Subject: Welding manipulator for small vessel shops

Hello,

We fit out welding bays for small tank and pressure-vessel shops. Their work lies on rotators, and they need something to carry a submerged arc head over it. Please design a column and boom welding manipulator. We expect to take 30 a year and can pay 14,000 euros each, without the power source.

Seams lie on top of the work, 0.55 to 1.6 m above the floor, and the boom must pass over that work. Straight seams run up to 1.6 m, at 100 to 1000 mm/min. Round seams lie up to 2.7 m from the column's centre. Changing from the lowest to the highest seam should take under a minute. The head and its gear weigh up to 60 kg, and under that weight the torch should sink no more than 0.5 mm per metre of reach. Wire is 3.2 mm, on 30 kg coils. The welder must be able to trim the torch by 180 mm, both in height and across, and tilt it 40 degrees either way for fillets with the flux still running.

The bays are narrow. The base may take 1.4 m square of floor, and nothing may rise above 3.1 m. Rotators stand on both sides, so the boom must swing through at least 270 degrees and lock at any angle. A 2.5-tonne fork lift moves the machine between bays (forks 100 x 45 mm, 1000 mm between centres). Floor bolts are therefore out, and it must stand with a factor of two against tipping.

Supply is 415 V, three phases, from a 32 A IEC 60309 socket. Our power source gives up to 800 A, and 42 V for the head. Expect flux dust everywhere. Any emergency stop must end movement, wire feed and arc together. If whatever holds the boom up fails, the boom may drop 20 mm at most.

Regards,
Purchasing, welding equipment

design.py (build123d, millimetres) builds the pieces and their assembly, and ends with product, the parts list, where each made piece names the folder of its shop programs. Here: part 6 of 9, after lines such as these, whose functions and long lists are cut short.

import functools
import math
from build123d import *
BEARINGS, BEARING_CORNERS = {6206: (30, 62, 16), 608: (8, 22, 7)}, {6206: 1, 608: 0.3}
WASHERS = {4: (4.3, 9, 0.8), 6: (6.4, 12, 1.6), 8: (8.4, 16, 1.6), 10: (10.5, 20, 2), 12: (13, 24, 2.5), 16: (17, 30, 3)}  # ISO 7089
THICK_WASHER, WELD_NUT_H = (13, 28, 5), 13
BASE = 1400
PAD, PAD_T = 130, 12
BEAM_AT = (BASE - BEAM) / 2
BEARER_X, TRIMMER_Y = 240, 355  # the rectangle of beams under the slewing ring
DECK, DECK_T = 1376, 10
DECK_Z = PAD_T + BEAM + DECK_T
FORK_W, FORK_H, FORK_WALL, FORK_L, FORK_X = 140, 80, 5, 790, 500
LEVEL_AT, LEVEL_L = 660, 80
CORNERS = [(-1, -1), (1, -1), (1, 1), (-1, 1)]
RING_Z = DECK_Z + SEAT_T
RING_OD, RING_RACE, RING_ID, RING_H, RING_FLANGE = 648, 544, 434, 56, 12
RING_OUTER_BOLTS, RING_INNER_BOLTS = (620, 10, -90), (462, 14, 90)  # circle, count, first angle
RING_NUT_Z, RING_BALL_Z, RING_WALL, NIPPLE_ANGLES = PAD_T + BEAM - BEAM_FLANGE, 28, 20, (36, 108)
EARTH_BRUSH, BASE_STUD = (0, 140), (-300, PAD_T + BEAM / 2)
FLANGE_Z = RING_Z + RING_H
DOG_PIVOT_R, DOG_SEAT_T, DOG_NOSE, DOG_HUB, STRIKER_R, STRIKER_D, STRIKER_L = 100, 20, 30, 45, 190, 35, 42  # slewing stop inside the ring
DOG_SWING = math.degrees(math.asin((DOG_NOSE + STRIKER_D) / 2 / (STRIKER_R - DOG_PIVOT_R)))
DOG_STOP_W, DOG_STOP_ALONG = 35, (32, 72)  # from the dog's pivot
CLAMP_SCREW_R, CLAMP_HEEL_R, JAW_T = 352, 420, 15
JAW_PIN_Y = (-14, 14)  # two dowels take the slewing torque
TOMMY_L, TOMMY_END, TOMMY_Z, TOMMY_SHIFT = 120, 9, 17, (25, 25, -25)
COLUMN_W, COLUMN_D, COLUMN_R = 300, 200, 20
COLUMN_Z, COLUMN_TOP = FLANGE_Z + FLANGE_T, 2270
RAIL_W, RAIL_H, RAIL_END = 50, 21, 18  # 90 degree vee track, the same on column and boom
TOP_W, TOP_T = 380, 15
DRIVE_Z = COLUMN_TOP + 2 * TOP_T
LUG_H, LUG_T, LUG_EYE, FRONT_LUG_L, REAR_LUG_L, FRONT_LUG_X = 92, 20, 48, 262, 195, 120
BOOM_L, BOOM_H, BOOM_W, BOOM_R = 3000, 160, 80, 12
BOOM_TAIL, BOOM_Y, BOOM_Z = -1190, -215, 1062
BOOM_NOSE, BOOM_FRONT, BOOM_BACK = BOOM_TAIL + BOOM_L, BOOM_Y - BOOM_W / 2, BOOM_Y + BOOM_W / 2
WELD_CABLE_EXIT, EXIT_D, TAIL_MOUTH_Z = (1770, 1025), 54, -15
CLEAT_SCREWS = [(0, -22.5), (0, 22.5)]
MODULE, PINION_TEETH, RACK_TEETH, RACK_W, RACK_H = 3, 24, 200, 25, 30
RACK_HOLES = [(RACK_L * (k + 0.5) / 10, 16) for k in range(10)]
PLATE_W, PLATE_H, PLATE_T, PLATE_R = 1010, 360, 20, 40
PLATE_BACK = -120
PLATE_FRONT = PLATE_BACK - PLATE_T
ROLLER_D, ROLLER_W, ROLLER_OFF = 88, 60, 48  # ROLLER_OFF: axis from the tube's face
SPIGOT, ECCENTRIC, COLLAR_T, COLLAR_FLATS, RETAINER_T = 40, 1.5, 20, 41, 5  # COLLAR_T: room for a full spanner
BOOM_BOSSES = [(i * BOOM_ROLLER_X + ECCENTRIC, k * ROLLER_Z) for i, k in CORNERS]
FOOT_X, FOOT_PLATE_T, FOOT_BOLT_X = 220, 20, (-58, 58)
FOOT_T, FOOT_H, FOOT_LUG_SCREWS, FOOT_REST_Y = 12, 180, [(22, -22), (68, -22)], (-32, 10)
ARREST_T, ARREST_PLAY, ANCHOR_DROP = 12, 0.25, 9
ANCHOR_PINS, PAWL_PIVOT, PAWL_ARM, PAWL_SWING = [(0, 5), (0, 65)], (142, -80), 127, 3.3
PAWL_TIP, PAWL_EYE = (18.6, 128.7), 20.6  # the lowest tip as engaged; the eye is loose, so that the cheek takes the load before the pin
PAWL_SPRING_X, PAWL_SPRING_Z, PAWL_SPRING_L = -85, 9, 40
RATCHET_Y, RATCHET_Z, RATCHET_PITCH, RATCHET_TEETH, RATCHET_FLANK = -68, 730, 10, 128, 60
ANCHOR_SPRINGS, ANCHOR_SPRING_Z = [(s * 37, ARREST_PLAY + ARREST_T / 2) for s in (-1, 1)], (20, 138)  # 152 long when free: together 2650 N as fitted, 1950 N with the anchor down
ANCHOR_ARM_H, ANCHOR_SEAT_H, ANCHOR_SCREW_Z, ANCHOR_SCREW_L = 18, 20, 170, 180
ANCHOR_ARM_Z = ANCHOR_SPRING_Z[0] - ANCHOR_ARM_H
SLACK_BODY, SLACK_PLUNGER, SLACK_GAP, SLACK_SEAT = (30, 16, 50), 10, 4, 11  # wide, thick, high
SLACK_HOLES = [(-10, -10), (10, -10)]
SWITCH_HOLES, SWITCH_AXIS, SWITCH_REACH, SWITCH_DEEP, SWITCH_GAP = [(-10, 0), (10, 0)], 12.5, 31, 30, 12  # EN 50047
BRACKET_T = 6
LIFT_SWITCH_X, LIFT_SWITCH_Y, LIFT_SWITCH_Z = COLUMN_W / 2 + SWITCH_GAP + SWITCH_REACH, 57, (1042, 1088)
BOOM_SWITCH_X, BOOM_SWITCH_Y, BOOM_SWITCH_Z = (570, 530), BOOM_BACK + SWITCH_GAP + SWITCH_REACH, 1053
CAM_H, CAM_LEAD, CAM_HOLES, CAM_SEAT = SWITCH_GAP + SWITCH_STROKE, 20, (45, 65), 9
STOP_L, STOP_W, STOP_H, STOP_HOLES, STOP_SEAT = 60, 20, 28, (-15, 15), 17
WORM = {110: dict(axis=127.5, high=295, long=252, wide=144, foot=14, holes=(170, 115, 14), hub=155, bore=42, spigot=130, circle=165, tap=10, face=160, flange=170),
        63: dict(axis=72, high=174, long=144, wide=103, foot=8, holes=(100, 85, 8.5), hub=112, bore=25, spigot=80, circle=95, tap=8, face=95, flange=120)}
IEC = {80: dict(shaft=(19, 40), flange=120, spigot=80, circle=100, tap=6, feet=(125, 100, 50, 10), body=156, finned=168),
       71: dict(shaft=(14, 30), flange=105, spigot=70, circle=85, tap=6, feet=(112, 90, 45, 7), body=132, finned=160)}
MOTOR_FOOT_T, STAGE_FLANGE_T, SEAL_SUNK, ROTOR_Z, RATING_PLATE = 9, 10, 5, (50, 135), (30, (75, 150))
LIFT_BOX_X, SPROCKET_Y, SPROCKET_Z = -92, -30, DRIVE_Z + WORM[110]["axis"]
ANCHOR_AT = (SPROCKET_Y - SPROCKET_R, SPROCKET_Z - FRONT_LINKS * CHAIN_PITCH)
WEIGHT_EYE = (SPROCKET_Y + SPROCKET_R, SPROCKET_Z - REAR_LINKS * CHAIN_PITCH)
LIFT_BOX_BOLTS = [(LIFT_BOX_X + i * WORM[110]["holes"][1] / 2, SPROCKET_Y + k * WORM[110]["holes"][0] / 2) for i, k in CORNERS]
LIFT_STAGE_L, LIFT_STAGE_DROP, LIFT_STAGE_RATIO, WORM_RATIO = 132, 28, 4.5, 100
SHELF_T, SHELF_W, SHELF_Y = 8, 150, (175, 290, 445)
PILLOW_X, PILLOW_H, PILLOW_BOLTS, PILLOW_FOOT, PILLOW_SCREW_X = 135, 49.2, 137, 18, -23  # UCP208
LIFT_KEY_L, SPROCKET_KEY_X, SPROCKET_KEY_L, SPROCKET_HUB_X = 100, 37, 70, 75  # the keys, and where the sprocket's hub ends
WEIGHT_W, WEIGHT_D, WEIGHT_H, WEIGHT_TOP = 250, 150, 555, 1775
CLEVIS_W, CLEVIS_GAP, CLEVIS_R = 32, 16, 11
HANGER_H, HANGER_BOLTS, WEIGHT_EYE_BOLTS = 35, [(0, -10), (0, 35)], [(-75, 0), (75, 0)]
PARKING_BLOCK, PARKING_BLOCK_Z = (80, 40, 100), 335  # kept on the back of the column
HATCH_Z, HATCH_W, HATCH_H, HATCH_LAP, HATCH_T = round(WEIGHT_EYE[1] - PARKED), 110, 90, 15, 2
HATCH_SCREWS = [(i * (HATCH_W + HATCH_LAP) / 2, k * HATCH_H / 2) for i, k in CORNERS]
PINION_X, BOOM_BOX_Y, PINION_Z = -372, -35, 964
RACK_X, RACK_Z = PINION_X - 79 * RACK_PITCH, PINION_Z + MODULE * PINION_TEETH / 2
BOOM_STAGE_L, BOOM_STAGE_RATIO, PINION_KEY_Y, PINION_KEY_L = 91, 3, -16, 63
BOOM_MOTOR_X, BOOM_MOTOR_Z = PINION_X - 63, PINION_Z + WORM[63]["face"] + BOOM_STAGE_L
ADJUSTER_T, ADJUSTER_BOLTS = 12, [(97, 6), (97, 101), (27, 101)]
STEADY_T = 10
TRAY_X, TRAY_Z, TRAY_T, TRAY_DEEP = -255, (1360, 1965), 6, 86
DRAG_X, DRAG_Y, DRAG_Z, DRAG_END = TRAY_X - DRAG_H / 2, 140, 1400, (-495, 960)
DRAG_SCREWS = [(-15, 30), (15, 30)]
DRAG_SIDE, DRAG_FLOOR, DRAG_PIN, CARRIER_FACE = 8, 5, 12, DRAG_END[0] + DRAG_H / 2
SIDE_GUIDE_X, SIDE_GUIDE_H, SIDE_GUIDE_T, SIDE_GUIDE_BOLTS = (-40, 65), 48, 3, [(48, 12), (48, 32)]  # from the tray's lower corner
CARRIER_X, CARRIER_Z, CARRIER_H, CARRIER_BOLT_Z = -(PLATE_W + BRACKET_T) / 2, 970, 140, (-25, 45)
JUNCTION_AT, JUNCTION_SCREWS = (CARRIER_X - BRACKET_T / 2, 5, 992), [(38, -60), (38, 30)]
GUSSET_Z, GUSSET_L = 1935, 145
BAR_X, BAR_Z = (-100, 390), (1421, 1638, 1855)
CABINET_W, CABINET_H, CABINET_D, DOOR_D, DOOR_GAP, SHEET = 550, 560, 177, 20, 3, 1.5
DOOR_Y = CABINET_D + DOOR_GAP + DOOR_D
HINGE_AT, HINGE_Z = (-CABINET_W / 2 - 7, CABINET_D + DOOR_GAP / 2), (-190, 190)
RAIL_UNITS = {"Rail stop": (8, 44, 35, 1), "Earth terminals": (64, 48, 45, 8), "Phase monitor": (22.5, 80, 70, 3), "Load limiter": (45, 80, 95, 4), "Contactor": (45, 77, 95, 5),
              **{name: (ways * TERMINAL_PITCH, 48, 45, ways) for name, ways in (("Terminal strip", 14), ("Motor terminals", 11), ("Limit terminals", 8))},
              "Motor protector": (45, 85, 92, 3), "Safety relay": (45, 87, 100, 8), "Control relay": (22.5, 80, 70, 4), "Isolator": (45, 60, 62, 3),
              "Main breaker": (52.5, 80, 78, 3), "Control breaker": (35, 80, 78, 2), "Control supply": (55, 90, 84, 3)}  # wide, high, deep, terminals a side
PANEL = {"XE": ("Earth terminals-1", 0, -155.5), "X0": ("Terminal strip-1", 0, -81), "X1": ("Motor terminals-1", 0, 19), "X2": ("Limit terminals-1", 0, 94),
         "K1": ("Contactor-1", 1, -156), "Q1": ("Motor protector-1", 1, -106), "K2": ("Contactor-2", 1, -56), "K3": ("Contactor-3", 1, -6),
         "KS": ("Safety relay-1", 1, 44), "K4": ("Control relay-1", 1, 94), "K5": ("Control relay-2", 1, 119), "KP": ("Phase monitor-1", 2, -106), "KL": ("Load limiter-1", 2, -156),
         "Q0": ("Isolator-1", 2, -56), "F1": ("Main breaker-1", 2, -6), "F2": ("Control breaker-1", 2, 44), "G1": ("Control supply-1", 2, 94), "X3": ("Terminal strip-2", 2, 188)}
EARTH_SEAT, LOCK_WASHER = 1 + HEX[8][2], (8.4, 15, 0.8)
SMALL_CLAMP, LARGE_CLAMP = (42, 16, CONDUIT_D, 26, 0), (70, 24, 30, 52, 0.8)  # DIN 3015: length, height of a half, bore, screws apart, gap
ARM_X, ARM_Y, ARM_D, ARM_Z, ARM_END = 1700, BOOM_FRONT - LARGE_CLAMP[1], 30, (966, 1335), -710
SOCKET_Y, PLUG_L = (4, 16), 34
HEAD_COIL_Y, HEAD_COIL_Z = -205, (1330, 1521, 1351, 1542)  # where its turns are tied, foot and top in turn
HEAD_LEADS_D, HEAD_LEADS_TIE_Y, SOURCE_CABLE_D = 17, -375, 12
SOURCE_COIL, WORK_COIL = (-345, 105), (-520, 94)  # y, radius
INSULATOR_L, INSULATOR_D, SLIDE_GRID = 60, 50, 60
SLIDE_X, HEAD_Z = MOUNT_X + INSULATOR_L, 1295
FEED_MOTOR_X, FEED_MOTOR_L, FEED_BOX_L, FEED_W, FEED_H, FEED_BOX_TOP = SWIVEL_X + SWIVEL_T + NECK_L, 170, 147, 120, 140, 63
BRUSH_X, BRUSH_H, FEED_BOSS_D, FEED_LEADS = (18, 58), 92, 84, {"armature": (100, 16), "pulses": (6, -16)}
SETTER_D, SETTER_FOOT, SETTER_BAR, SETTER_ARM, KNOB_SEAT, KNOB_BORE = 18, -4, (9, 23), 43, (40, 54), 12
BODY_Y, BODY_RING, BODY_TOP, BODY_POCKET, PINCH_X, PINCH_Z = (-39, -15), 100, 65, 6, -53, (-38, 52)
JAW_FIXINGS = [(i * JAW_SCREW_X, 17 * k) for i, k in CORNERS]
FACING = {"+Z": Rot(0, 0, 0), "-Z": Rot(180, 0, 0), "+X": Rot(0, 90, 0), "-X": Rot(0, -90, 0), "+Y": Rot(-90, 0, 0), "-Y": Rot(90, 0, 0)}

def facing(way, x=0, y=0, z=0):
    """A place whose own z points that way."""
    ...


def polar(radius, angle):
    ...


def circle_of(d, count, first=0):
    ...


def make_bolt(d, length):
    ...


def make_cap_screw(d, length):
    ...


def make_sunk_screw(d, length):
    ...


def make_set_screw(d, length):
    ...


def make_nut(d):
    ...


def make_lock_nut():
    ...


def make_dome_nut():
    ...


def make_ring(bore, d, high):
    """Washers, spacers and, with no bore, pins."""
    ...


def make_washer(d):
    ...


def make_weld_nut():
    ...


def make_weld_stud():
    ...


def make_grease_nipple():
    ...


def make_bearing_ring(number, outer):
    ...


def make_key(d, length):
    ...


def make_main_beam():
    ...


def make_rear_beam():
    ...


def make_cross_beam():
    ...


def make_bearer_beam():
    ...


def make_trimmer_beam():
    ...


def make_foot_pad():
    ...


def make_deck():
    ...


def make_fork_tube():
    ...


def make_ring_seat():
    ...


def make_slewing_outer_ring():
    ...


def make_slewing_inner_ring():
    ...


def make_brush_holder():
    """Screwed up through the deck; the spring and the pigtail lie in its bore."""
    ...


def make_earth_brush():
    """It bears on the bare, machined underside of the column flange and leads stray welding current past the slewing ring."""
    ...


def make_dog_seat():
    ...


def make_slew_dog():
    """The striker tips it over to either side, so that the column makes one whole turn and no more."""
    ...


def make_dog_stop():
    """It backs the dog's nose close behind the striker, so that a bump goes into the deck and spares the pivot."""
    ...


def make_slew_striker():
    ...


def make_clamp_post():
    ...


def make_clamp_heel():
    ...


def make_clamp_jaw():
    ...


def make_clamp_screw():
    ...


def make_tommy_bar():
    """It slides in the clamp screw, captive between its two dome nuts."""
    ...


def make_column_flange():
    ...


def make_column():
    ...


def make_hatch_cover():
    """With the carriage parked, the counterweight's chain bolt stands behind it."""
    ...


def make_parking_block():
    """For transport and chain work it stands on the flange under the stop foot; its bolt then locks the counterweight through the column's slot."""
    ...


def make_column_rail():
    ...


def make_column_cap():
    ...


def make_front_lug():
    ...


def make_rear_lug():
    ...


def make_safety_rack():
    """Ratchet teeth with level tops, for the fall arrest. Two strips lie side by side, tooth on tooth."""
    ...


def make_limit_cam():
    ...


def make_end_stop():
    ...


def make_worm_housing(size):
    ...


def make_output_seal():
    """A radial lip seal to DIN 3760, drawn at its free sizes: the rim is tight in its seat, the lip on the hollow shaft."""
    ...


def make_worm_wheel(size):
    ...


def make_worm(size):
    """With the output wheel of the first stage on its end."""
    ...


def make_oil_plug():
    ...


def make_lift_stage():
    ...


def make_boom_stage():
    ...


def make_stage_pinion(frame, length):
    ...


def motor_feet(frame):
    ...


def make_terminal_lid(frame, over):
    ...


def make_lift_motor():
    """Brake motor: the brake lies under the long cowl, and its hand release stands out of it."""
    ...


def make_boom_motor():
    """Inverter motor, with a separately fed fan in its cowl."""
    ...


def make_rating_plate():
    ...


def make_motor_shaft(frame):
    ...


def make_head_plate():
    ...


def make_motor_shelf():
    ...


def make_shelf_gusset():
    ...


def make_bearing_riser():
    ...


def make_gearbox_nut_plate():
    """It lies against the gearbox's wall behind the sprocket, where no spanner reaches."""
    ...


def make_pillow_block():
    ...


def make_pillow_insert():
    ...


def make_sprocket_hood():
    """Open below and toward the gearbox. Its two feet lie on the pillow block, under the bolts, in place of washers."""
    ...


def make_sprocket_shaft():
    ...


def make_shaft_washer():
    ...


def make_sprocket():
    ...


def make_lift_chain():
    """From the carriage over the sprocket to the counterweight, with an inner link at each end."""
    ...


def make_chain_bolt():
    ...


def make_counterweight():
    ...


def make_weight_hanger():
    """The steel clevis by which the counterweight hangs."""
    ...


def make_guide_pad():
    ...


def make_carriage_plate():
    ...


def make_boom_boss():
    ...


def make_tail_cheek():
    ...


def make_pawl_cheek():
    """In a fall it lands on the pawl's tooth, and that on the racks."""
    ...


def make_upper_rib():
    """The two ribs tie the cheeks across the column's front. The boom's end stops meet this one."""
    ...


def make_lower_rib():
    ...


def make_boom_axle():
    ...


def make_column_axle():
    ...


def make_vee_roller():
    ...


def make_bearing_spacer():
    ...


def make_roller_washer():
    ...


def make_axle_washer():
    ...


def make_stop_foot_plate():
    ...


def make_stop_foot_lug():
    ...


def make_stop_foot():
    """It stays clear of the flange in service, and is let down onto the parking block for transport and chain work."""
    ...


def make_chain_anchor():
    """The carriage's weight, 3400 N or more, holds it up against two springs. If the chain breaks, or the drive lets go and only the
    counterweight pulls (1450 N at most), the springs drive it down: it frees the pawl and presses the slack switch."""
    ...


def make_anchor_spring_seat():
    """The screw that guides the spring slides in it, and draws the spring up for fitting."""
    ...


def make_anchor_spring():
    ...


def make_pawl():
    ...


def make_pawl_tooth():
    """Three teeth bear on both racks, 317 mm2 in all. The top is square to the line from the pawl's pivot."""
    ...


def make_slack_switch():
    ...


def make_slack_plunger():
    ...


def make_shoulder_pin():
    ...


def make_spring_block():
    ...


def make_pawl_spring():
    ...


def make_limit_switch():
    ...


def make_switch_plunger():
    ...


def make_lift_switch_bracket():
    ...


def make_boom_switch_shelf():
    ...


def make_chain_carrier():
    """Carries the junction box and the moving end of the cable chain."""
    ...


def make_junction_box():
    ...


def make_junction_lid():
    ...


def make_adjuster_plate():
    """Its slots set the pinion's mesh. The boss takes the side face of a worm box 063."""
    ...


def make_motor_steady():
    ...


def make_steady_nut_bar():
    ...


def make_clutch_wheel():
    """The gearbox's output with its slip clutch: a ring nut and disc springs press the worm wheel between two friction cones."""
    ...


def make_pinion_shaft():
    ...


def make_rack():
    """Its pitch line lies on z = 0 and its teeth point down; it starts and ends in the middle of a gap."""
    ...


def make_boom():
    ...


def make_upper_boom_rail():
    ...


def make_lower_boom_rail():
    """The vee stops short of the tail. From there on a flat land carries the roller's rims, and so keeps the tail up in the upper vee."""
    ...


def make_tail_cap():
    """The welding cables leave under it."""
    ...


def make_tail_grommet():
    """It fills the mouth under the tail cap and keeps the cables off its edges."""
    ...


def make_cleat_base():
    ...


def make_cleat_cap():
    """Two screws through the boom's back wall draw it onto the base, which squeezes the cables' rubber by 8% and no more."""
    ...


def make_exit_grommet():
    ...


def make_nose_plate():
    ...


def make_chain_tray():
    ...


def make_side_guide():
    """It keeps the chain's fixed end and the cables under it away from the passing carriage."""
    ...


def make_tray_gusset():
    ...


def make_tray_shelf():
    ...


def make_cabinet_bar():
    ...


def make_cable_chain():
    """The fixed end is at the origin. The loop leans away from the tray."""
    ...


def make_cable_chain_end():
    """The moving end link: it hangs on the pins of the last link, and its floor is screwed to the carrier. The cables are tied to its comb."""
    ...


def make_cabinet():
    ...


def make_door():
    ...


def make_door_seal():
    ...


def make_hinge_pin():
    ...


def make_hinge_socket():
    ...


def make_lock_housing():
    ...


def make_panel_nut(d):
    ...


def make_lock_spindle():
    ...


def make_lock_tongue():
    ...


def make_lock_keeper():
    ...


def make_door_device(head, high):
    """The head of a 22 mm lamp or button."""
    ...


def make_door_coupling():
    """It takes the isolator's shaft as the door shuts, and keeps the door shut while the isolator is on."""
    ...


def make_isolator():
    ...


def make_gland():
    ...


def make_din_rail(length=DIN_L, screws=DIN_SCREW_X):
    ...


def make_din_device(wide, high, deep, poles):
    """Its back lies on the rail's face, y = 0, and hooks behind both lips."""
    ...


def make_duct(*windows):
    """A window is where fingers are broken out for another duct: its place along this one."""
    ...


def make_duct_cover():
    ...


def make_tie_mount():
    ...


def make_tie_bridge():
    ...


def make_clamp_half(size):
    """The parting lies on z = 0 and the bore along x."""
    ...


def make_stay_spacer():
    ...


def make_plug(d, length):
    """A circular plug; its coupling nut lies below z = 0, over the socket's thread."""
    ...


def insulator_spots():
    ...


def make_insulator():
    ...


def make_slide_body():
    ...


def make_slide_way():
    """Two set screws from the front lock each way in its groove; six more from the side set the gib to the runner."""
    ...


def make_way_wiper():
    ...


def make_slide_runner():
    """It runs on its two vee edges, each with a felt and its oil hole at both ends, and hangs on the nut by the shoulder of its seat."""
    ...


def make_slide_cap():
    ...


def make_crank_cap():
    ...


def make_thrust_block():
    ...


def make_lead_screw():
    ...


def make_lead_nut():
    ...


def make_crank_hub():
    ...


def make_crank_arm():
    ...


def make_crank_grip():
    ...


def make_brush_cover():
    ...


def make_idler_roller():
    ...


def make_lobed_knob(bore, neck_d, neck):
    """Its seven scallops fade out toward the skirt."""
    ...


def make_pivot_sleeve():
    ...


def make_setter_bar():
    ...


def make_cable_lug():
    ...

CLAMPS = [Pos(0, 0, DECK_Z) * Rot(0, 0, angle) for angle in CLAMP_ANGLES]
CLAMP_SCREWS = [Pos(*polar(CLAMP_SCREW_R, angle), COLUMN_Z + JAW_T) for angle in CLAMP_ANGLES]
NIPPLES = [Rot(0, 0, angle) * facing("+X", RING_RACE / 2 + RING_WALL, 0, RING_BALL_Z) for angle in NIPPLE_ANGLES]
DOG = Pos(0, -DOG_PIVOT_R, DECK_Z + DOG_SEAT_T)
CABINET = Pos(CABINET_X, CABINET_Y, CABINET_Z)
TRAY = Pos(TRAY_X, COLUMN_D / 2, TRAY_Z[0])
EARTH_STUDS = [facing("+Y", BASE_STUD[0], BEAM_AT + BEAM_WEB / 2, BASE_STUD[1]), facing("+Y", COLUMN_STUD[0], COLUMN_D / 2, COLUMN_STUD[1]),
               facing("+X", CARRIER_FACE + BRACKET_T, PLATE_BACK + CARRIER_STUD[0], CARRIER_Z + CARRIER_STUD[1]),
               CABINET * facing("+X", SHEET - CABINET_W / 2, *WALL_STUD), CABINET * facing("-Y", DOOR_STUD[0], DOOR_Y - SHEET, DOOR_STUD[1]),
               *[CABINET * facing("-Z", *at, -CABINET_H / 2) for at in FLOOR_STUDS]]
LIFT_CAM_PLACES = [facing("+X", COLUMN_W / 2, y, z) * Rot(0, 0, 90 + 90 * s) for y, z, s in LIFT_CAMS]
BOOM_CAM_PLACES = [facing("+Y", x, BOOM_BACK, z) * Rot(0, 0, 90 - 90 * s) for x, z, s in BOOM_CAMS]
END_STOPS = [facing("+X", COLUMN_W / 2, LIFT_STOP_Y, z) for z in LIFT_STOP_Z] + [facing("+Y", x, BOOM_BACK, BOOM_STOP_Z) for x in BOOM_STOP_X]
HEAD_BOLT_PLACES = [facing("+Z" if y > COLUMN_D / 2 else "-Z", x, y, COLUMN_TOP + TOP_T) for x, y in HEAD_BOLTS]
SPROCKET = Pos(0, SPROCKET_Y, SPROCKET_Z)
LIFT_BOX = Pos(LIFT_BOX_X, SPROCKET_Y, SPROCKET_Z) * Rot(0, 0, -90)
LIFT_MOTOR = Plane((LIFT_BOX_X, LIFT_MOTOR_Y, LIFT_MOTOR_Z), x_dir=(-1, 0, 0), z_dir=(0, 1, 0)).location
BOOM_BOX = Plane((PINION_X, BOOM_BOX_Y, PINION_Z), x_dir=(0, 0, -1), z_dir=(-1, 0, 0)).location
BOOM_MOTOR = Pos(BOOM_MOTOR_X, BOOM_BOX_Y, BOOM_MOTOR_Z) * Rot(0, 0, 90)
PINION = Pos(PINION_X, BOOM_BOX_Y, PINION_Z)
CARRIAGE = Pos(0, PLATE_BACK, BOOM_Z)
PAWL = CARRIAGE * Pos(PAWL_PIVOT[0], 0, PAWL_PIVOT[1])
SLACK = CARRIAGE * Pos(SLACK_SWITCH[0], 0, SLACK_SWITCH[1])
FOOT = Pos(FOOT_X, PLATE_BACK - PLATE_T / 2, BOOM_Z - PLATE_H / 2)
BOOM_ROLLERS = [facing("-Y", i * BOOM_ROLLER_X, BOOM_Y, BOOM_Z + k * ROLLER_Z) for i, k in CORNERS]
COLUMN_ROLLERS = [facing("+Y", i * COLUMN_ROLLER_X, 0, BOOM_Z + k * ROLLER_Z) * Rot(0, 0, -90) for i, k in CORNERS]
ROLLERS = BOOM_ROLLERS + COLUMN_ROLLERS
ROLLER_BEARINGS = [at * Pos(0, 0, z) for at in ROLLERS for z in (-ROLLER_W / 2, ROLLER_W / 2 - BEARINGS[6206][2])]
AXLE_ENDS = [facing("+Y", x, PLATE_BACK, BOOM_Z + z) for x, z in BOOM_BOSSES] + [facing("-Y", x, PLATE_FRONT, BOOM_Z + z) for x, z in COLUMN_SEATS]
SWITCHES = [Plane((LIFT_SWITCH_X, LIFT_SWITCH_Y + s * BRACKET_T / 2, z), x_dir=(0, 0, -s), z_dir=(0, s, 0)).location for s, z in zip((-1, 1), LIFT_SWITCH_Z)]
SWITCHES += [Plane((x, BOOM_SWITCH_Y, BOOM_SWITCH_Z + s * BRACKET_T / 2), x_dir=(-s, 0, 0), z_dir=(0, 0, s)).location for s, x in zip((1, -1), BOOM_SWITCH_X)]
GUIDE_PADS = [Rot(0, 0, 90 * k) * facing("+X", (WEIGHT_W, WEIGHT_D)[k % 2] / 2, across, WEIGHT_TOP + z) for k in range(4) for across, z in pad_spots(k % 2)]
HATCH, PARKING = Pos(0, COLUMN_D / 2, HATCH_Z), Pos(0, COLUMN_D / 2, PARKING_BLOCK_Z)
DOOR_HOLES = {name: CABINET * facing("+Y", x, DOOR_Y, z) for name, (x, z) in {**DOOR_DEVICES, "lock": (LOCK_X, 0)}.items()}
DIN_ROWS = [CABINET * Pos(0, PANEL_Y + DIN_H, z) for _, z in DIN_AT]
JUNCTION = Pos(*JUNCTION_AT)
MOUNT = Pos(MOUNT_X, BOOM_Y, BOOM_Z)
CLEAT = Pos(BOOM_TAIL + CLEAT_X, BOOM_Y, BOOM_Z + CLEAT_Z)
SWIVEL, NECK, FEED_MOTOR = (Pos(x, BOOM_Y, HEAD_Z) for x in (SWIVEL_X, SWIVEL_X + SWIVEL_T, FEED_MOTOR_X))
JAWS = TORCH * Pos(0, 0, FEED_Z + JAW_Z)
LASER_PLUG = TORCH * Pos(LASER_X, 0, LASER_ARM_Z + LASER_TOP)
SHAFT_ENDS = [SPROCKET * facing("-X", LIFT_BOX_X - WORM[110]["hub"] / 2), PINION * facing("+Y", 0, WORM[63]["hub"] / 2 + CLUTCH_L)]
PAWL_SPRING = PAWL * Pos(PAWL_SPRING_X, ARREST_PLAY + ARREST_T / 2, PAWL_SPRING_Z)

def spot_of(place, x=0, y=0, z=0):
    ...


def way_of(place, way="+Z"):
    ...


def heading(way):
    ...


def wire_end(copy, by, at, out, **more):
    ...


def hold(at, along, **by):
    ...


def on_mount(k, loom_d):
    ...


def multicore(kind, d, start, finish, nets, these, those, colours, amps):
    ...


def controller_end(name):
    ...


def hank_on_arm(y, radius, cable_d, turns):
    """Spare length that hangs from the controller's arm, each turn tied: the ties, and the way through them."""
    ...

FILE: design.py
def head_leads():
    """Feed motor, its encoder and the arc voltage lead, with their spare length coiled behind the upright slide."""
    ends = {**{name: controller_end(name) for name in ("motor", "encoder", "arc")},
            **{name: wire_end("Feed motor-1", "lead", spot_of(FEED_MOTOR, *spot, -FEED_H / 2), "-Z") for name, spot in FEED_LEADS.items()},
            "jaws": wire_end("Contact block screw-1", "ring M6", spot_of(JAWS, JAW_FIXINGS[0][0], BODY_Y[0], JAW_FIXINGS[0][1]), "-X", row=heading("-Y"))}
    under_insulator = MOUNT * Pos(INSULATOR_L / 2, *insulator_spots()[0]) * Rot(215, 0, 0) * Pos(0, (INSULATOR_D + HEAD_LEADS_D) / 2) * Rot(0, 45, 0)
    x, z = polar((ARM_D + HEAD_LEADS_D) / 2, 45)
    holds = {**{f"tie {k}": on_mount(10 + k, HEAD_LEADS_D) for k in range(4)},
             "arm": hold((ARM_X + x, HEAD_LEADS_TIE_Y, ARM_Z[1] + z), "+Y", tie="Controller arm-1"),
             "insulator": hold(spot_of(under_insulator), way_of(under_insulator), tie="Insulator-1")}
    runs = [*[[name, length, "arm"] for name, length in (("motor", 165), ("encoder", 170), ("arc", 160))], ["arm", 275, "tie 0"], ["tie 3", 450, [1885, -315, 1440], [1855, -305, 1300], "insulator"],
            *[[f"tie {k}", round(math.pi * abs(b - a) / 2), [SLIDE_X - 14, HEAD_COIL_Y + (b - a) / 2, (a + b) / 2], f"tie {k + 1}"] for k, (a, b) in enumerate(zip(HEAD_COIL_Z, HEAD_COIL_Z[1:]))],
            ["insulator", 540, [2020, -250, 1090], [2110, -210, 1110], "armature"], ["insulator", 450, [1995, -260, 1130], "pulses"], ["insulator", 590, [1965, -270, 1140], [2090, -220, 1095], "jaws"]]
    return {"name": "Head leads", "ends": ends, "holds": holds, "runs": runs,
            "cables": [multicore("2x1.5 screened grey cable", 9, "motor", "armature", ["FEED +", "FEED -"], (1, 2), (1, 2), ("brown", "blue"), 5),
                       multicore("4x0.5 screened twisted-pair cable", 7, "encoder", "pulses", ["+15V", "PULSE A", "PULSE B", "PULSE 0V"], range(1, 5), range(1, 5), ("brown", "white", "black", "blue"), 0.05),
                       multicore("1x2.5 rubber cable", 7, "arc", "jaws", ["ARC"], [1], [1], ["black"], 0.05)]}

def laser_lead():
    ends = {"controller": controller_end("laser"), "laser": wire_end("Laser pointer-1", "M12 4", spot_of(LASER_PLUG, z=40), "+Z", drawn="Laser plug-1")}
    return {"name": "Laser", "ends": ends, "holds": {"motor": on_mount(9, 5)},
            "runs": [["controller", 830, [1800, -400, 1400], [1930, -330, 1410], [2070, -300, 1370], "motor", 335, [2400, -240, 1215], [2450, -150, 1195], "laser"]],
            "cables": [multicore("2x0.5 cable", 5, "controller", "laser", ["LASER +", "LASER -"], (1, 2), (1, 3), ("brown", "blue"), 0.05)]}


def work_lead():
    """It takes the arc voltage from the work, and hangs coiled on the arm until it is led there."""
    ties, turns = hank_on_arm(*WORK_COIL, 7, 2)
    x, y, z = ties["turn 2"]["at"]
    ends = {"controller": controller_end("work"), "work": {"by": "open", "body": "boom", "at": [x, y - 40, z], "out": heading("+Y")}}
    return {"name": "Work lead", "ends": ends, "holds": ties, "runs": [["controller", 235, [1635, -420, 1380], *turns, 40, "work"]],
            "cables": [multicore("1x2.5 grey rubber cable", 7, "controller", "work", ["WORK"], [1], [1], ["grey"], 0.05)]}


if __name__ == "__main__":
    cross_beam = make_cross_beam()
    bearer_beam = make_bearer_beam()
    trimmer_beam = make_trimmer_beam()
    grease_nipple = make_grease_nipple()
    earth_stud = make_weld_stud()
    foot_pad = make_foot_pad()
    fork_tube = make_fork_tube()
    slew_dog_stop = make_dog_stop()
    safety_rack = make_safety_rack()
    clamp_post = make_clamp_post()
    clamp_heel = make_clamp_heel()
    clamp_jaw = make_clamp_jaw()
    clamp_screw = make_clamp_screw()
    tommy_bar = make_tommy_bar()
    column_rail = make_column_rail()
    limit_cam = make_limit_cam()
    end_stop = make_end_stop()
    lift_gearbox_plug = make_oil_plug()
    shaft_washer = make_shaft_washer()
    gearbox_nut_plate = make_gearbox_nut_plate()
    steady_nut_bar = make_steady_nut_bar()
    chain_bolt = make_chain_bolt()
    guide_pad = make_guide_pad()
    boom_roller_boss = make_boom_boss()
    boom_roller_axle = make_boom_axle()
    column_roller_axle = make_column_axle()
    vee_roller = make_vee_roller()
    bearing_spacer = make_bearing_spacer()
    roller_washer = make_roller_washer()
    axle_washer = make_axle_washer()
    shoulder_pin = make_shoulder_pin()
    limit_switch = make_limit_switch()
    limit_switch_plunger = make_switch_plunger()
    cabinet_bar = make_cabinet_bar()
    hinge_pin_leaf = make_hinge_pin()
    hinge_socket_leaf = make_hinge_socket()
    cable_gland = make_gland()
    gland_nut = make_panel_nut(20)
    din_rail = make_din_rail()
    rail_units = {name: make_din_device(*sizes) for name, sizes in RAIL_UNITS.items()}
    on_rails = lambda name: [DIN_ROWS[rail] * Pos(x, 0) * rail_units[name] for copy, rail, x in PANEL.values() if copy.startswith(name)]
    wiring_duct = make_duct()
    duct_cover = make_duct_cover()
    tie_mount = make_tie_mount()
    tie_bridge = make_tie_bridge()
    stay_spacer = make_stay_spacer()
    conduit_clamp_half = make_clamp_half(SMALL_CLAMP)
    arm_clamp_half = make_clamp_half(LARGE_CLAMP)
    insulator = make_insulator()
    slide_body = make_slide_body()
    slide_runner = make_slide_runner()
    slide_way = make_slide_way()
    way_wiper = make_way_wiper()
    anchor_spring_seat = make_anchor_spring_seat()
    slide_cap = make_slide_cap()
    crank_cap = make_crank_cap()
    thrust_block = make_thrust_block()
    lead_screw = make_lead_screw()
    lead_nut = make_lead_nut()
    crank_hub = make_crank_hub()
    crank_arm = make_crank_arm()
    crank_grip = make_crank_grip()
    brush_cover = make_brush_cover()
    pivot_sleeve = make_pivot_sleeve()
    setter_bar = make_setter_bar()
    idler_roller = make_idler_roller()
    setting_knob = make_lobed_knob(KNOB_BORE, 30, 4)
    welding_cable_lug = make_cable_lug()
    controller_plug = make_plug(23, PLUG_L)

    assembly = Compound(children=[
        Pos(0, -BEAM_AT, PAD_T) * make_main_beam(),  # Main beam-1
        Rot(0, 0, 180) * Pos(0, -BEAM_AT, PAD_T) * make_rear_beam(),  # Rear main beam-1
        *[Pos(s * BEAM_AT, 0, PAD_T) * Rot(0, 0, 90) * cross_beam for s in (-1, 1)],  # Cross beam
        *[Rot(0, 0, turn) * Pos(BEARER_X, 0, PAD_T) * Rot(0, 0, 90) * bearer_beam for turn in (180, 0)],  # Bearer beam
        *[Rot(0, 0, turn) * Pos(TRIMMER_Y, 0, PAD_T) * Rot(0, 0, 90) * trimmer_beam for turn in (-90, 90)],  # Trimmer beam
        *[Rot(0, 0, 90 * k) * Pos((BASE - PAD) / 2, (BASE - PAD) / 2) * foot_pad for k in range(4)],  # Foot pad
        Pos(0, 0, DECK_Z) * make_deck(),  # Deck-1
        *[Pos(s * FORK_X, 0, DECK_Z) * fork_tube for s in (-1, 1)],  # Fork tube
        Pos(0, 0, DECK_Z) * make_ring_seat(),  # Ring seat-1
        *[Pos(i * LEVEL_AT, k * LEVEL_AT, LEVEL_L + 2) * make_bolt(20, LEVEL_L) for i, k in CORNERS],  # Levelling screw
        Pos(0, 0, RING_Z) * make_slewing_outer_ring(),  # Slewing outer ring-1
        Pos(0, 0, RING_Z) * make_slewing_inner_ring(),  # Slewing inner ring-1
        *[Pos(0, 0, RING_Z) * at * grease_nipple for at in NIPPLES],  # Grease nipple
        *[Pos(x, y, RING_Z + RING_FLANGE) * make_bolt(16, 60) for x, y in circle_of(*RING_OUTER_BOLTS)],  # Outer ring bolt
        *[facing("-Z", x, y, RING_NUT_Z) * make_weld_nut() for x, y in circle_of(*RING_OUTER_BOLTS)],  # Outer ring nut
        Pos(*EARTH_BRUSH, DECK_Z - DECK_T) * make_brush_holder(),  # Earth brush holder-1
        Pos(*EARTH_BRUSH, FLANGE_Z) * make_earth_brush(),  # Earth brush-1
        DOG * Pos(0, 0, -DOG_SEAT_T) * make_dog_seat(),  # Slew dog seat-1
        DOG * make_slew_dog(),  # Slew dog-1
        *[DOG * Rot(0, 0, s * DOG_SWING) * Pos(s * (DOG_NOSE + DOG_STOP_W) / 2, 0, -DOG_SEAT_T) * slew_dog_stop for s in (-1, 1)],  # Slew dog stop
        facing("-Z", 0, STRIKER_R, FLANGE_Z) * make_slew_striker(),  # Slew striker-1
        *[at * earth_stud for at in EARTH_STUDS],  # Earth stud
        *[at * Pos(0, 0, z) * make_nut(8) for at in EARTH_STUDS for z in (1, EARTH_SEAT + WASHERS[8][2] + LOCK_WASHER[2])],  # Earth nut
        *[at * Pos(0, 0, EARTH_SEAT) * make_washer(8) for at in EARTH_STUDS],  # Earth washer
        *[at * Pos(0, 0, EARTH_SEAT + WASHERS[8][2]) * make_ring(*LOCK_WASHER) for at in EARTH_STUDS],  # Earth lock washer
        *[facing("-Z", x, y, FLANGE_Z - RING_FLANGE) * make_ring(*THICK_WASHER) for x, y in circle_of(*RING_INNER_BOLTS)],  # Inner ring washer
        *[facing("-Z", x, y, FLANGE_Z - RING_FLANGE - THICK_WASHER[2]) * make_bolt(12, 30) for x, y in circle_of(*RING_INNER_BOLTS)],  # Inner ring bolt
        *[at * Pos(CLAMP_SCREW_R, 0) * clamp_post for at in CLAMPS],  # Clamp post
        *[at * Pos(CLAMP_HEEL_R, 0) * clamp_heel for at in CLAMPS],  # Clamp heel
        *[at * Pos(CLAMP_HEEL_R, y, COLUMN_Z - DECK_Z - 13) * make_ring(0, 8, 20) for at in CLAMPS for y in JAW_PIN_Y],  # Jaw pin
        *[at * Pos(CLAMP_SCREW_R, 0, COLUMN_Z - DECK_Z) * clamp_jaw for at in CLAMPS],  # Clamp jaw
        *[at * clamp_screw for at in CLAMP_SCREWS],  # Clamp screw
        *[at * Pos(x, 0, TOMMY_Z) * tommy_bar for at, x in zip(CLAMP_SCREWS, TOMMY_SHIFT)],  # Tommy bar
        *[at * facing(way, x + s * TOMMY_L / 2, 0, TOMMY_Z) * make_dome_nut() for at, x in zip(CLAMP_SCREWS, TOMMY_SHIFT) for way, s in (("-X", -1), ("+X", 1))],  # Tommy bar nut
        Pos(0, 0, FLANGE_Z) * make_column_flange(),  # Column flange-1
        Pos(0, 0, COLUMN_Z) * make_column(),  # Column-1
        *[Rot(0, 0, turn) * facing("+X", COLUMN_W / 2, 0, COLUMN_TOP - RAIL_END) * column_rail for turn in (180, 0)],  # Column rail
        Pos(0, 0, COLUMN_TOP) * make_column_cap(),  # Column cap-1
        Pos(FRONT_LUG_X, -COLUMN_D / 2, COLUMN_TOP - LUG_H / 2) * Rot(0, 0, 180) * make_front_lug(),  # Front lifting lug-1
        Pos(0, COLUMN_D / 2, COLUMN_TOP - LUG_H / 2) * make_rear_lug(),  # Rear lifting lug-1
        HATCH * make_hatch_cover(),  # Hatch cover-1
        *[HATCH * facing("+Y", x, HATCH_T, z) * make_bolt(5, 12) for x, z in HATCH_SCREWS],  # Hatch screw
        PARKING * make_parking_block(),  # Parking block-1
        PARKING * facing("+Y", 0, PARKING_BLOCK[1]) * make_washer(16),  # Transit washer-1
        PARKING * facing("+Y", 0, PARKING_BLOCK[1] + WASHERS[16][2]) * make_bolt(16, 55),  # Transit bolt-1
        *[Pos(COLUMN_W / 2, RATCHET_Y + s * ARREST_T / 2, RATCHET_Z) * safety_rack for s in (-1, 1)],  # Safety rack
        *[at * limit_cam for at in LIFT_CAM_PLACES + BOOM_CAM_PLACES],  # Limit cam
        *[at * Pos(x, 0, CAM_SEAT) * make_cap_screw(5, 16) for at in LIFT_CAM_PLACES + BOOM_CAM_PLACES for x in CAM_HOLES],  # Cam screw
        *[at * end_stop for at in END_STOPS],  # End stop
        *[at * Pos(x, 0, STOP_SEAT) * make_cap_screw(10, 25) for at in END_STOPS for x in STOP_HOLES],  # End stop screw
        Pos(0, 0, DRIVE_Z) * make_head_plate(),  # Head plate-1
        *[at * facing(way, z=s * TOP_T) * make_washer(10) for at in HEAD_BOLT_PLACES for way, s in (("+Z", 1), ("-Z", -1))],  # Head plate washer
        *[at * Pos(0, 0, TOP_T + WASHERS[10][2]) * make_bolt(10, 50) for at in HEAD_BOLT_PLACES],  # Head plate bolt
        *[at * facing("-Z", z=-TOP_T - WASHERS[10][2]) * make_nut(10) for at in HEAD_BOLT_PLACES],  # Head plate nut
        Pos(LIFT_BOX_X, 0, DRIVE_Z) * make_motor_shelf(),  # Motor shelf-1
        Pos(LIFT_BOX_X, 0, DRIVE_Z) * make_shelf_gusset(),  # Shelf gusset-1
        Pos(PILLOW_X, SPROCKET_Y, DRIVE_Z) * make_bearing_riser(),  # Bearing riser-1
        LIFT_BOX * make_worm_housing(110),  # Lift gearbox-1
        *[LIFT_BOX * at * lift_gearbox_plug for at in (facing("-Y", 42, -52, 134), facing("+X", 125, 0, 38))],  # Lift gearbox plug
        LIFT_BOX * facing("+X", 123, 0, 110) * make_ring(0, 70, 3),  # Lift gearbox cover-1
        *[LIFT_BOX * FACING[way] * Pos(0, 0, WORM[110]["hub"] / 2 - 3 - SEAL_SUNK) * make_output_seal() for way in ("-Y", "+Y")],  # Lift gearbox seal
        LIFT_BOX * make_worm_wheel(110),  # Lift worm wheel-1
        LIFT_BOX * Pos(0, 0, 110) * make_worm(110),  # Lift worm-1
        LIFT_MOTOR * make_lift_stage(),  # Lift first stage-1
        LIFT_MOTOR * make_stage_pinion(80, LIFT_STAGE_L - 10),  # Lift input pinion-1
        *[facing("-Z", x, y, COLUMN_TOP) * Rot(0, 0, 30) * make_bolt(12, 60) for x, y in LIFT_BOX_BOLTS[:2]],  # Lift gearbox bolt
        *[facing("-Z", x, y, DRIVE_Z - TOP_T) * make_sunk_screw(12, 45) for x, y in LIFT_BOX_BOLTS[2:]],  # Lift gearbox screw
        *[Pos(x, y, DRIVE_Z + WORM[110]["foot"]) * make_nut(12) for x, y in LIFT_BOX_BOLTS[::3]],  # Lift gearbox nut
        *[Pos(x, y, DRIVE_Z + WORM[110]["foot"]) * gearbox_nut_plate for x, y in LIFT_BOX_BOLTS[1:3]],  # Gearbox nut plate
        LIFT_MOTOR * make_lift_motor(),  # Lift motor-1
        LIFT_MOTOR * make_terminal_lid(80, 6),  # Lift terminal lid-1
        LIFT_MOTOR * make_motor_shaft(80),  # Lift motor shaft-1
        *[LIFT_MOTOR * facing("-Z", x, y, -STAGE_FLANGE_T) * make_bolt(6, 20) for x, y in circle_of(IEC[80]["circle"], 4, 45)],  # Motor bolt
        *[LIFT_MOTOR * facing("-Y", x, -80 - SHELF_T, z) * make_bolt(8, 25) for x, z in motor_feet(80)],  # Shelf bolt
        *[LIFT_MOTOR * facing("+Y", x, MOTOR_FOOT_T - 80, z) * make_nut(8) for x, z in motor_feet(80)],  # Hexagon nut
        SPROCKET * make_sprocket_shaft(),  # Sprocket shaft-1
        SPROCKET * Pos(LIFT_BOX_X, 0) * make_key(42, LIFT_KEY_L),  # Lift key-1
        SPROCKET * Pos(SPROCKET_KEY_X, 0) * make_key(40, SPROCKET_KEY_L),  # Sprocket key-1
        SPROCKET * make_sprocket(),  # Sprocket-1
        SPROCKET * Pos(SPROCKET_KEY_X, 0, 39) * make_set_screw(8, 16),  # Sprocket set screw-1
        *[at * shaft_washer for at in SHAFT_ENDS],  # Shaft washer
        *[at * Pos(0, 0, 10) * make_sunk_screw(12, 30) for at in SHAFT_ENDS],  # Shaft end screw
        SPROCKET * Pos(PILLOW_X, 0) * make_pillow_block(),  # Pillow block-1
        SPROCKET * Pos(PILLOW_X, 0) * make_pillow_insert(),  # Pillow block insert-1
        *[SPROCKET * facing(way, PILLOW_X + PILLOW_SCREW_X) * Pos(0, 0, 28) * make_set_screw(8, 8) for way in ("+Z", "+Y")],  # Insert set screw
        SPROCKET * make_sprocket_hood(),  # Sprocket hood-1
        *[SPROCKET * Pos(PILLOW_X, s * PILLOW_BOLTS / 2, PILLOW_FOOT - PILLOW_H + THICK_WASHER[2]) * make_bolt(12, 40) for s in (-1, 1)],  # Pillow block bolt
        SPROCKET * make_lift_chain(),  # Lift chain-1
        *[facing("+X", CLEVIS_W / 2, *eye) * chain_bolt for eye in (ANCHOR_AT, WEIGHT_EYE)],  # Chain bolt
        *[facing("-X", -CLEVIS_W / 2, *eye) * make_lock_nut() for eye in (ANCHOR_AT, WEIGHT_EYE)],  # Chain bolt nut
        Pos(0, 0, WEIGHT_TOP) * make_counterweight(),  # Counterweight-1
        Pos(0, 0, WEIGHT_TOP) * make_weight_hanger(),  # Weight hanger-1
        *[Pos(x, y, WEIGHT_TOP + HANGER_H) * make_bolt(12, 60) for x, y in HANGER_BOLTS],  # Hanger bolt
        *[at * guide_pad for at in GUIDE_PADS],  # Guide pad
        CARRIAGE * make_carriage_plate(),  # Carriage plate-1
        *[facing("-Y", x, PLATE_FRONT, BOOM_Z + z) * boom_roller_boss for x, z in BOOM_BOSSES],  # Boom roller boss
        CARRIAGE * make_tail_cheek(),  # Tail cheek-1
        CARRIAGE * make_pawl_cheek(),  # Pawl cheek-1
        CARRIAGE * Pos(0, -PLATE_T) * make_upper_rib(),  # Upper carriage rib-1
        CARRIAGE * Pos(0, -PLATE_T) * make_lower_rib(),  # Lower carriage rib-1
        *[at * boom_roller_axle for at in BOOM_ROLLERS],  # Boom roller axle
        *[at * column_roller_axle for at in COLUMN_ROLLERS],  # Column roller axle
        *[at * vee_roller for at in ROLLERS],  # Vee roller
        *[at * make_bearing_ring(6206, False) for at in ROLLER_BEARINGS],  # Roller bearing inner ring
        *[at * make_bearing_ring(6206, True) for at in ROLLER_BEARINGS],  # Roller bearing outer ring
        *[at * Pos(0, 0, BEARINGS[6206][2] - ROLLER_W / 2) * bearing_spacer for at in ROLLERS],  # Bearing spacer
        *[at * Pos(0, 0, ROLLER_W / 2) * roller_washer for at in ROLLERS],  # Roller washer
        *[at * Pos(0, 0, ROLLER_W / 2 + RETAINER_T) * make_cap_screw(12, 25) for at in ROLLERS],  # Roller screw
        *[at * axle_washer for at in AXLE_ENDS],  # Axle washer
        *[at * Pos(0, 0, RETAINER_T) * make_bolt(12, 25) for at in AXLE_ENDS],  # Axle bolt
        FOOT * make_stop_foot_plate(),  # Stop foot plate-1
        FOOT * Pos(FOOT_T / 2, 0, -FOOT_PLATE_T) * make_stop_foot_lug(),  # Stop foot lug-1
        FOOT * Pos(0, 0, -FOOT_PLATE_T) * make_stop_foot(),  # Stop foot-1
        *[FOOT * facing("-X", -FOOT_T / 2, y, z - FOOT_PLATE_T) * make_bolt(8, 30) for y, z in FOOT_LUG_SCREWS],  # Foot lug screw
        *[FOOT * facing("-Z", 0, y, -FOOT_PLATE_T - FOOT_H) * make_cap_screw(6, 12) for y in FOOT_REST_Y],  # Foot rest screw
        *[FOOT * facing("-Z", x, 0, -FOOT_PLATE_T) * make_bolt(10, 40) for x in FOOT_BOLT_X],  # Stop foot bolt
        CARRIAGE * make_chain_anchor(),  # Chain anchor-1
        PAWL * make_pawl(),  # Pawl-1
        PAWL * Rot(0, PAWL_SWING, 0) * Pos(PAWL_TIP[0], ARREST_PLAY + ARREST_T, PAWL_TIP[1]) * make_pawl_tooth(),  # Pawl tooth-1
        *[at * shoulder_pin for at in [CARRIAGE * facing("+Y", x, 0, z) for x, z in (*ANCHOR_PINS, PAWL_PIVOT)] + [DOG]],  # Shoulder pin
        PAWL * Pos(PAWL_SPRING_X, 0, PAWL_SPRING_Z + PAWL_SPRING_L) * make_spring_block(),  # Spring block-1
        *[CARRIAGE * Pos(x, 0, ANCHOR_SPRING_Z[1]) * anchor_spring_seat for x, _ in ANCHOR_SPRINGS],  # Anchor spring seat
        *[CARRIAGE * Pos(x, y, ANCHOR_SPRING_Z[0]) * make_anchor_spring() for x, y in ANCHOR_SPRINGS],  # Anchor spring
        *[CARRIAGE * Pos(x, y, ANCHOR_SCREW_Z) * make_cap_screw(8, ANCHOR_SCREW_L) for x, y in ANCHOR_SPRINGS],  # Anchor guide screw
        *[CARRIAGE * facing("-Z", x, y, ANCHOR_ARM_Z) * make_nut(8) for x, y in ANCHOR_SPRINGS],  # Hexagon nut
        PAWL_SPRING * make_pawl_spring(),  # Pawl spring-1
        SLACK * make_slack_switch(),  # Slack switch-1
        SLACK * make_slack_plunger(),  # Slack switch plunger-1
        *[SLACK * facing("+Y", x, SLACK_SEAT, z) * make_cap_screw(4, 20) for x, z in SLACK_HOLES],  # Slack switch screw
        CARRIAGE * Pos(LIFT_SWITCH_X, 0) * make_lift_switch_bracket(),  # Lift switch bracket-1
        Pos(PLATE_W / 2, PLATE_BACK, BOOM_SWITCH_Z) * make_boom_switch_shelf(),  # Boom switch shelf-1
        *[at * limit_switch for at in SWITCHES],  # Limit switch
        *[at * limit_switch_plunger for at in SWITCHES],  # Limit switch plunger
        *[at * Pos(x, y, SWITCH_DEEP) * make_cap_screw(4, 45) for at in SWITCHES for x, y in SWITCH_HOLES],  # Limit switch screw
        *[at * facing("-Z", x, y, -BRACKET_T) * make_washer(4) for at in SWITCHES for x, y in SWITCH_HOLES],  # Limit switch washer

        *[at * facing("-Z", x, y, -BRACKET_T - WASHERS[4][2]) * make_nut(4) for at in SWITCHES for x, y in SWITCH_HOLES],  # Limit switch nut
        Pos(CARRIER_X, PLATE_BACK, CARRIER_Z) * make_chain_carrier(),  # Chain carrier-1
        *[facing("-X", CARRIER_X - BRACKET_T / 2, PLATE_BACK - PLATE_T / 2, CARRIER_Z + z) * make_bolt(8, 20) for z in CARRIER_BOLT_Z],  # Carrier bolt
        JUNCTION * make_junction_box(),  # Junction box-1
        JUNCTION * make_junction_lid(),  # Junction box lid-1
        *[JUNCTION * facing("+X", BRACKET_T, y, z) * make_bolt(6, 16) for y, z in JUNCTION_SCREWS],  # Junction box screw
        Pos(PINION_X, PLATE_BACK, PINION_Z) * make_adjuster_plate(),  # Adjuster plate-1
        *[facing("+Y", PINION_X + x, PLATE_BACK + ADJUSTER_T, PINION_Z + z) * make_washer(10) for x, z in ADJUSTER_BOLTS],  # Adjuster washer
        *[facing("+Y", PINION_X + x, PLATE_BACK + ADJUSTER_T + WASHERS[10][2], PINION_Z + z) * make_bolt(10, 30) for x, z in ADJUSTER_BOLTS],  # Adjuster bolt
        BOOM_BOX * make_worm_housing(63),  # Boom gearbox-1
        PINION * make_clutch_wheel(),  # Boom worm wheel-1
        BOOM_BOX * Pos(0, 0, 63) * make_worm(63),  # Boom worm-1
        BOOM_MOTOR * make_boom_stage(),  # Boom first stage-1
        BOOM_MOTOR * make_stage_pinion(71, BOOM_STAGE_L - 15),  # Boom input pinion-1
        *[facing("-Y", PINION_X + x, PLATE_BACK + 14, PINION_Z + z) * make_cap_screw(8, 30) for x, z in circle_of(WORM[63]["circle"], 4, 45)],  # Boom gearbox screw
        BOOM_MOTOR * make_boom_motor(),  # Boom motor-1
        BOOM_MOTOR * make_rating_plate(),  # Rating plate-1
        BOOM_MOTOR * make_terminal_lid(71, 3),  # Boom terminal lid-1
        BOOM_MOTOR * make_motor_shaft(71),  # Boom motor shaft-1
        *[BOOM_MOTOR * facing("-Z", x, y, -STAGE_FLANGE_T) * make_bolt(6, 20) for x, y in circle_of(IEC[71]["circle"], 4, 45)],  # Motor bolt
        Pos(BOOM_MOTOR_X + 71, PLATE_BACK, BOOM_MOTOR_Z) * make_motor_steady(),  # Motor steady-1
        *[BOOM_MOTOR * facing("-Y", x, -71 - STEADY_T, z) * make_washer(6) for x, z in motor_feet(71)],  # Steady washer
        *[BOOM_MOTOR * facing("-Y", x, -71 - STEADY_T - WASHERS[6][2], z) * make_bolt(6, 30) for x, z in motor_feet(71)],  # Steady bolt
        *[BOOM_MOTOR * Pos(x, MOTOR_FOOT_T - 71) * steady_nut_bar for x, _ in motor_feet(71)[::2]],  # Steady nut bar
        PINION * make_pinion_shaft(),  # Pinion shaft-1
        PINION * Pos(0, PINION_KEY_Y) * Rot(0, 0, 90) * make_key(25, PINION_KEY_L),  # Pinion key-1
        Pos(BOOM_TAIL, BOOM_Y, BOOM_Z) * make_boom(),  # Boom-1
        Pos(BOOM_TAIL, BOOM_Y, BOOM_Z + BOOM_H / 2) * make_upper_boom_rail(),  # Upper boom rail-1
        facing("-Z", BOOM_TAIL, BOOM_Y, BOOM_Z - BOOM_H / 2) * make_lower_boom_rail(),  # Lower boom rail-1
        Pos(BOOM_TAIL, BOOM_Y, BOOM_Z) * make_tail_cap(),  # Tail cap-1
        Pos(BOOM_TAIL, BOOM_Y, BOOM_Z) * make_tail_grommet(),  # Tail grommet-1
        CLEAT * make_cleat_base(),  # Cable clamp base-1
        CLEAT * Rot(0, 0, 180) * make_cleat_cap(),  # Cable clamp cap-1
        *[CLEAT * facing("+Y", x, BOOM_W / 2, z) * make_cap_screw(6, 60) for x, z in CLEAT_SCREWS],  # Cable clamp screw
        Pos(WELD_CABLE_EXIT[0], BOOM_FRONT, WELD_CABLE_EXIT[1]) * make_exit_grommet(),  # Exit grommet-1
        Pos(BOOM_NOSE, BOOM_Y, BOOM_Z) * make_nose_plate(),  # Nose plate-1
        Pos(RACK_X, BOOM_BACK, RACK_Z) * make_rack(),  # Rack-1
        *[facing("+Y", RACK_X + x, BOOM_BACK + RACK_W - 9, RACK_Z + z) * make_cap_screw(8, 25) for x, z in RACK_HOLES],  # Rack screw
        TRAY * make_chain_tray(),  # Chain tray-1
        Pos(TRAY_X, COLUMN_D / 2 + TRAY_DEEP, GUSSET_Z) * make_tray_gusset(),  # Tray gusset-1
        Pos(TRAY_X, COLUMN_D / 2 + TRAY_DEEP, GUSSET_Z) * make_tray_shelf(),  # Tray shelf-1
        *[Pos(BAR_X[0], COLUMN_D / 2, z) * cabinet_bar for z in BAR_Z],  # Cabinet bar
        Pos(DRAG_X, DRAG_Y, DRAG_Z) * make_cable_chain(),  # Cable chain-1
        Pos(DRAG_END[0], DRAG_Y, DRAG_END[1]) * make_cable_chain_end(),  # Cable chain end-1
        *[facing("-X", face - DRAG_FLOOR, DRAG_Y + y, foot + z) * make_cap_screw(6, 12) for face, foot in ((TRAY_X, DRAG_Z), (CARRIER_FACE, DRAG_END[1])) for y, z in DRAG_SCREWS],  # Cable chain screw
        TRAY * make_side_guide(),  # Tray side guide-1
        *[TRAY * facing("-Y", x, -SIDE_GUIDE_T, z) * make_bolt(6, 10) for x, z in SIDE_GUIDE_BOLTS],  # Side guide bolt
        CABINET * make_cabinet(),  # Cabinet-1
        CABINET * Pos(0, DOOR_Y) * make_door(),  # Cabinet door-1
        CABINET * Pos(0, CABINET_D) * make_door_seal(),  # Door seal-1
        *[CABINET * Pos(*HINGE_AT, z) * hinge_pin_leaf for z in HINGE_Z],  # Hinge pin leaf
        *[CABINET * Pos(*HINGE_AT, z) * hinge_socket_leaf for z in HINGE_Z],  # Hinge socket leaf
        DOOR_HOLES["lock"] * make_lock_housing(),  # Door lock-1
        DOOR_HOLES["lock"] * make_panel_nut(22),  # Door lock nut-1
        DOOR_HOLES["lock"] * make_lock_spindle(),  # Door lock spindle-1
        DOOR_HOLES["lock"] * make_lock_tongue(),  # Door lock tongue-1
        DOOR_HOLES["lock"] * facing("-Z", z=-41) * make_bolt(5, 12),  # Tongue screw-1
        CABINET * Pos(CABINET_W / 2 - SHEET, DOOR_Y - 38) * make_lock_keeper(),  # Lock keeper-1
        DOOR_HOLES["isolator"] * make_isolator(),  # Isolator handle-1
        DOOR_HOLES["isolator"] * make_door_coupling(),  # Door coupling-1
        DOOR_HOLES["lamp"] * make_door_device(28, 14),  # Power lamp-1
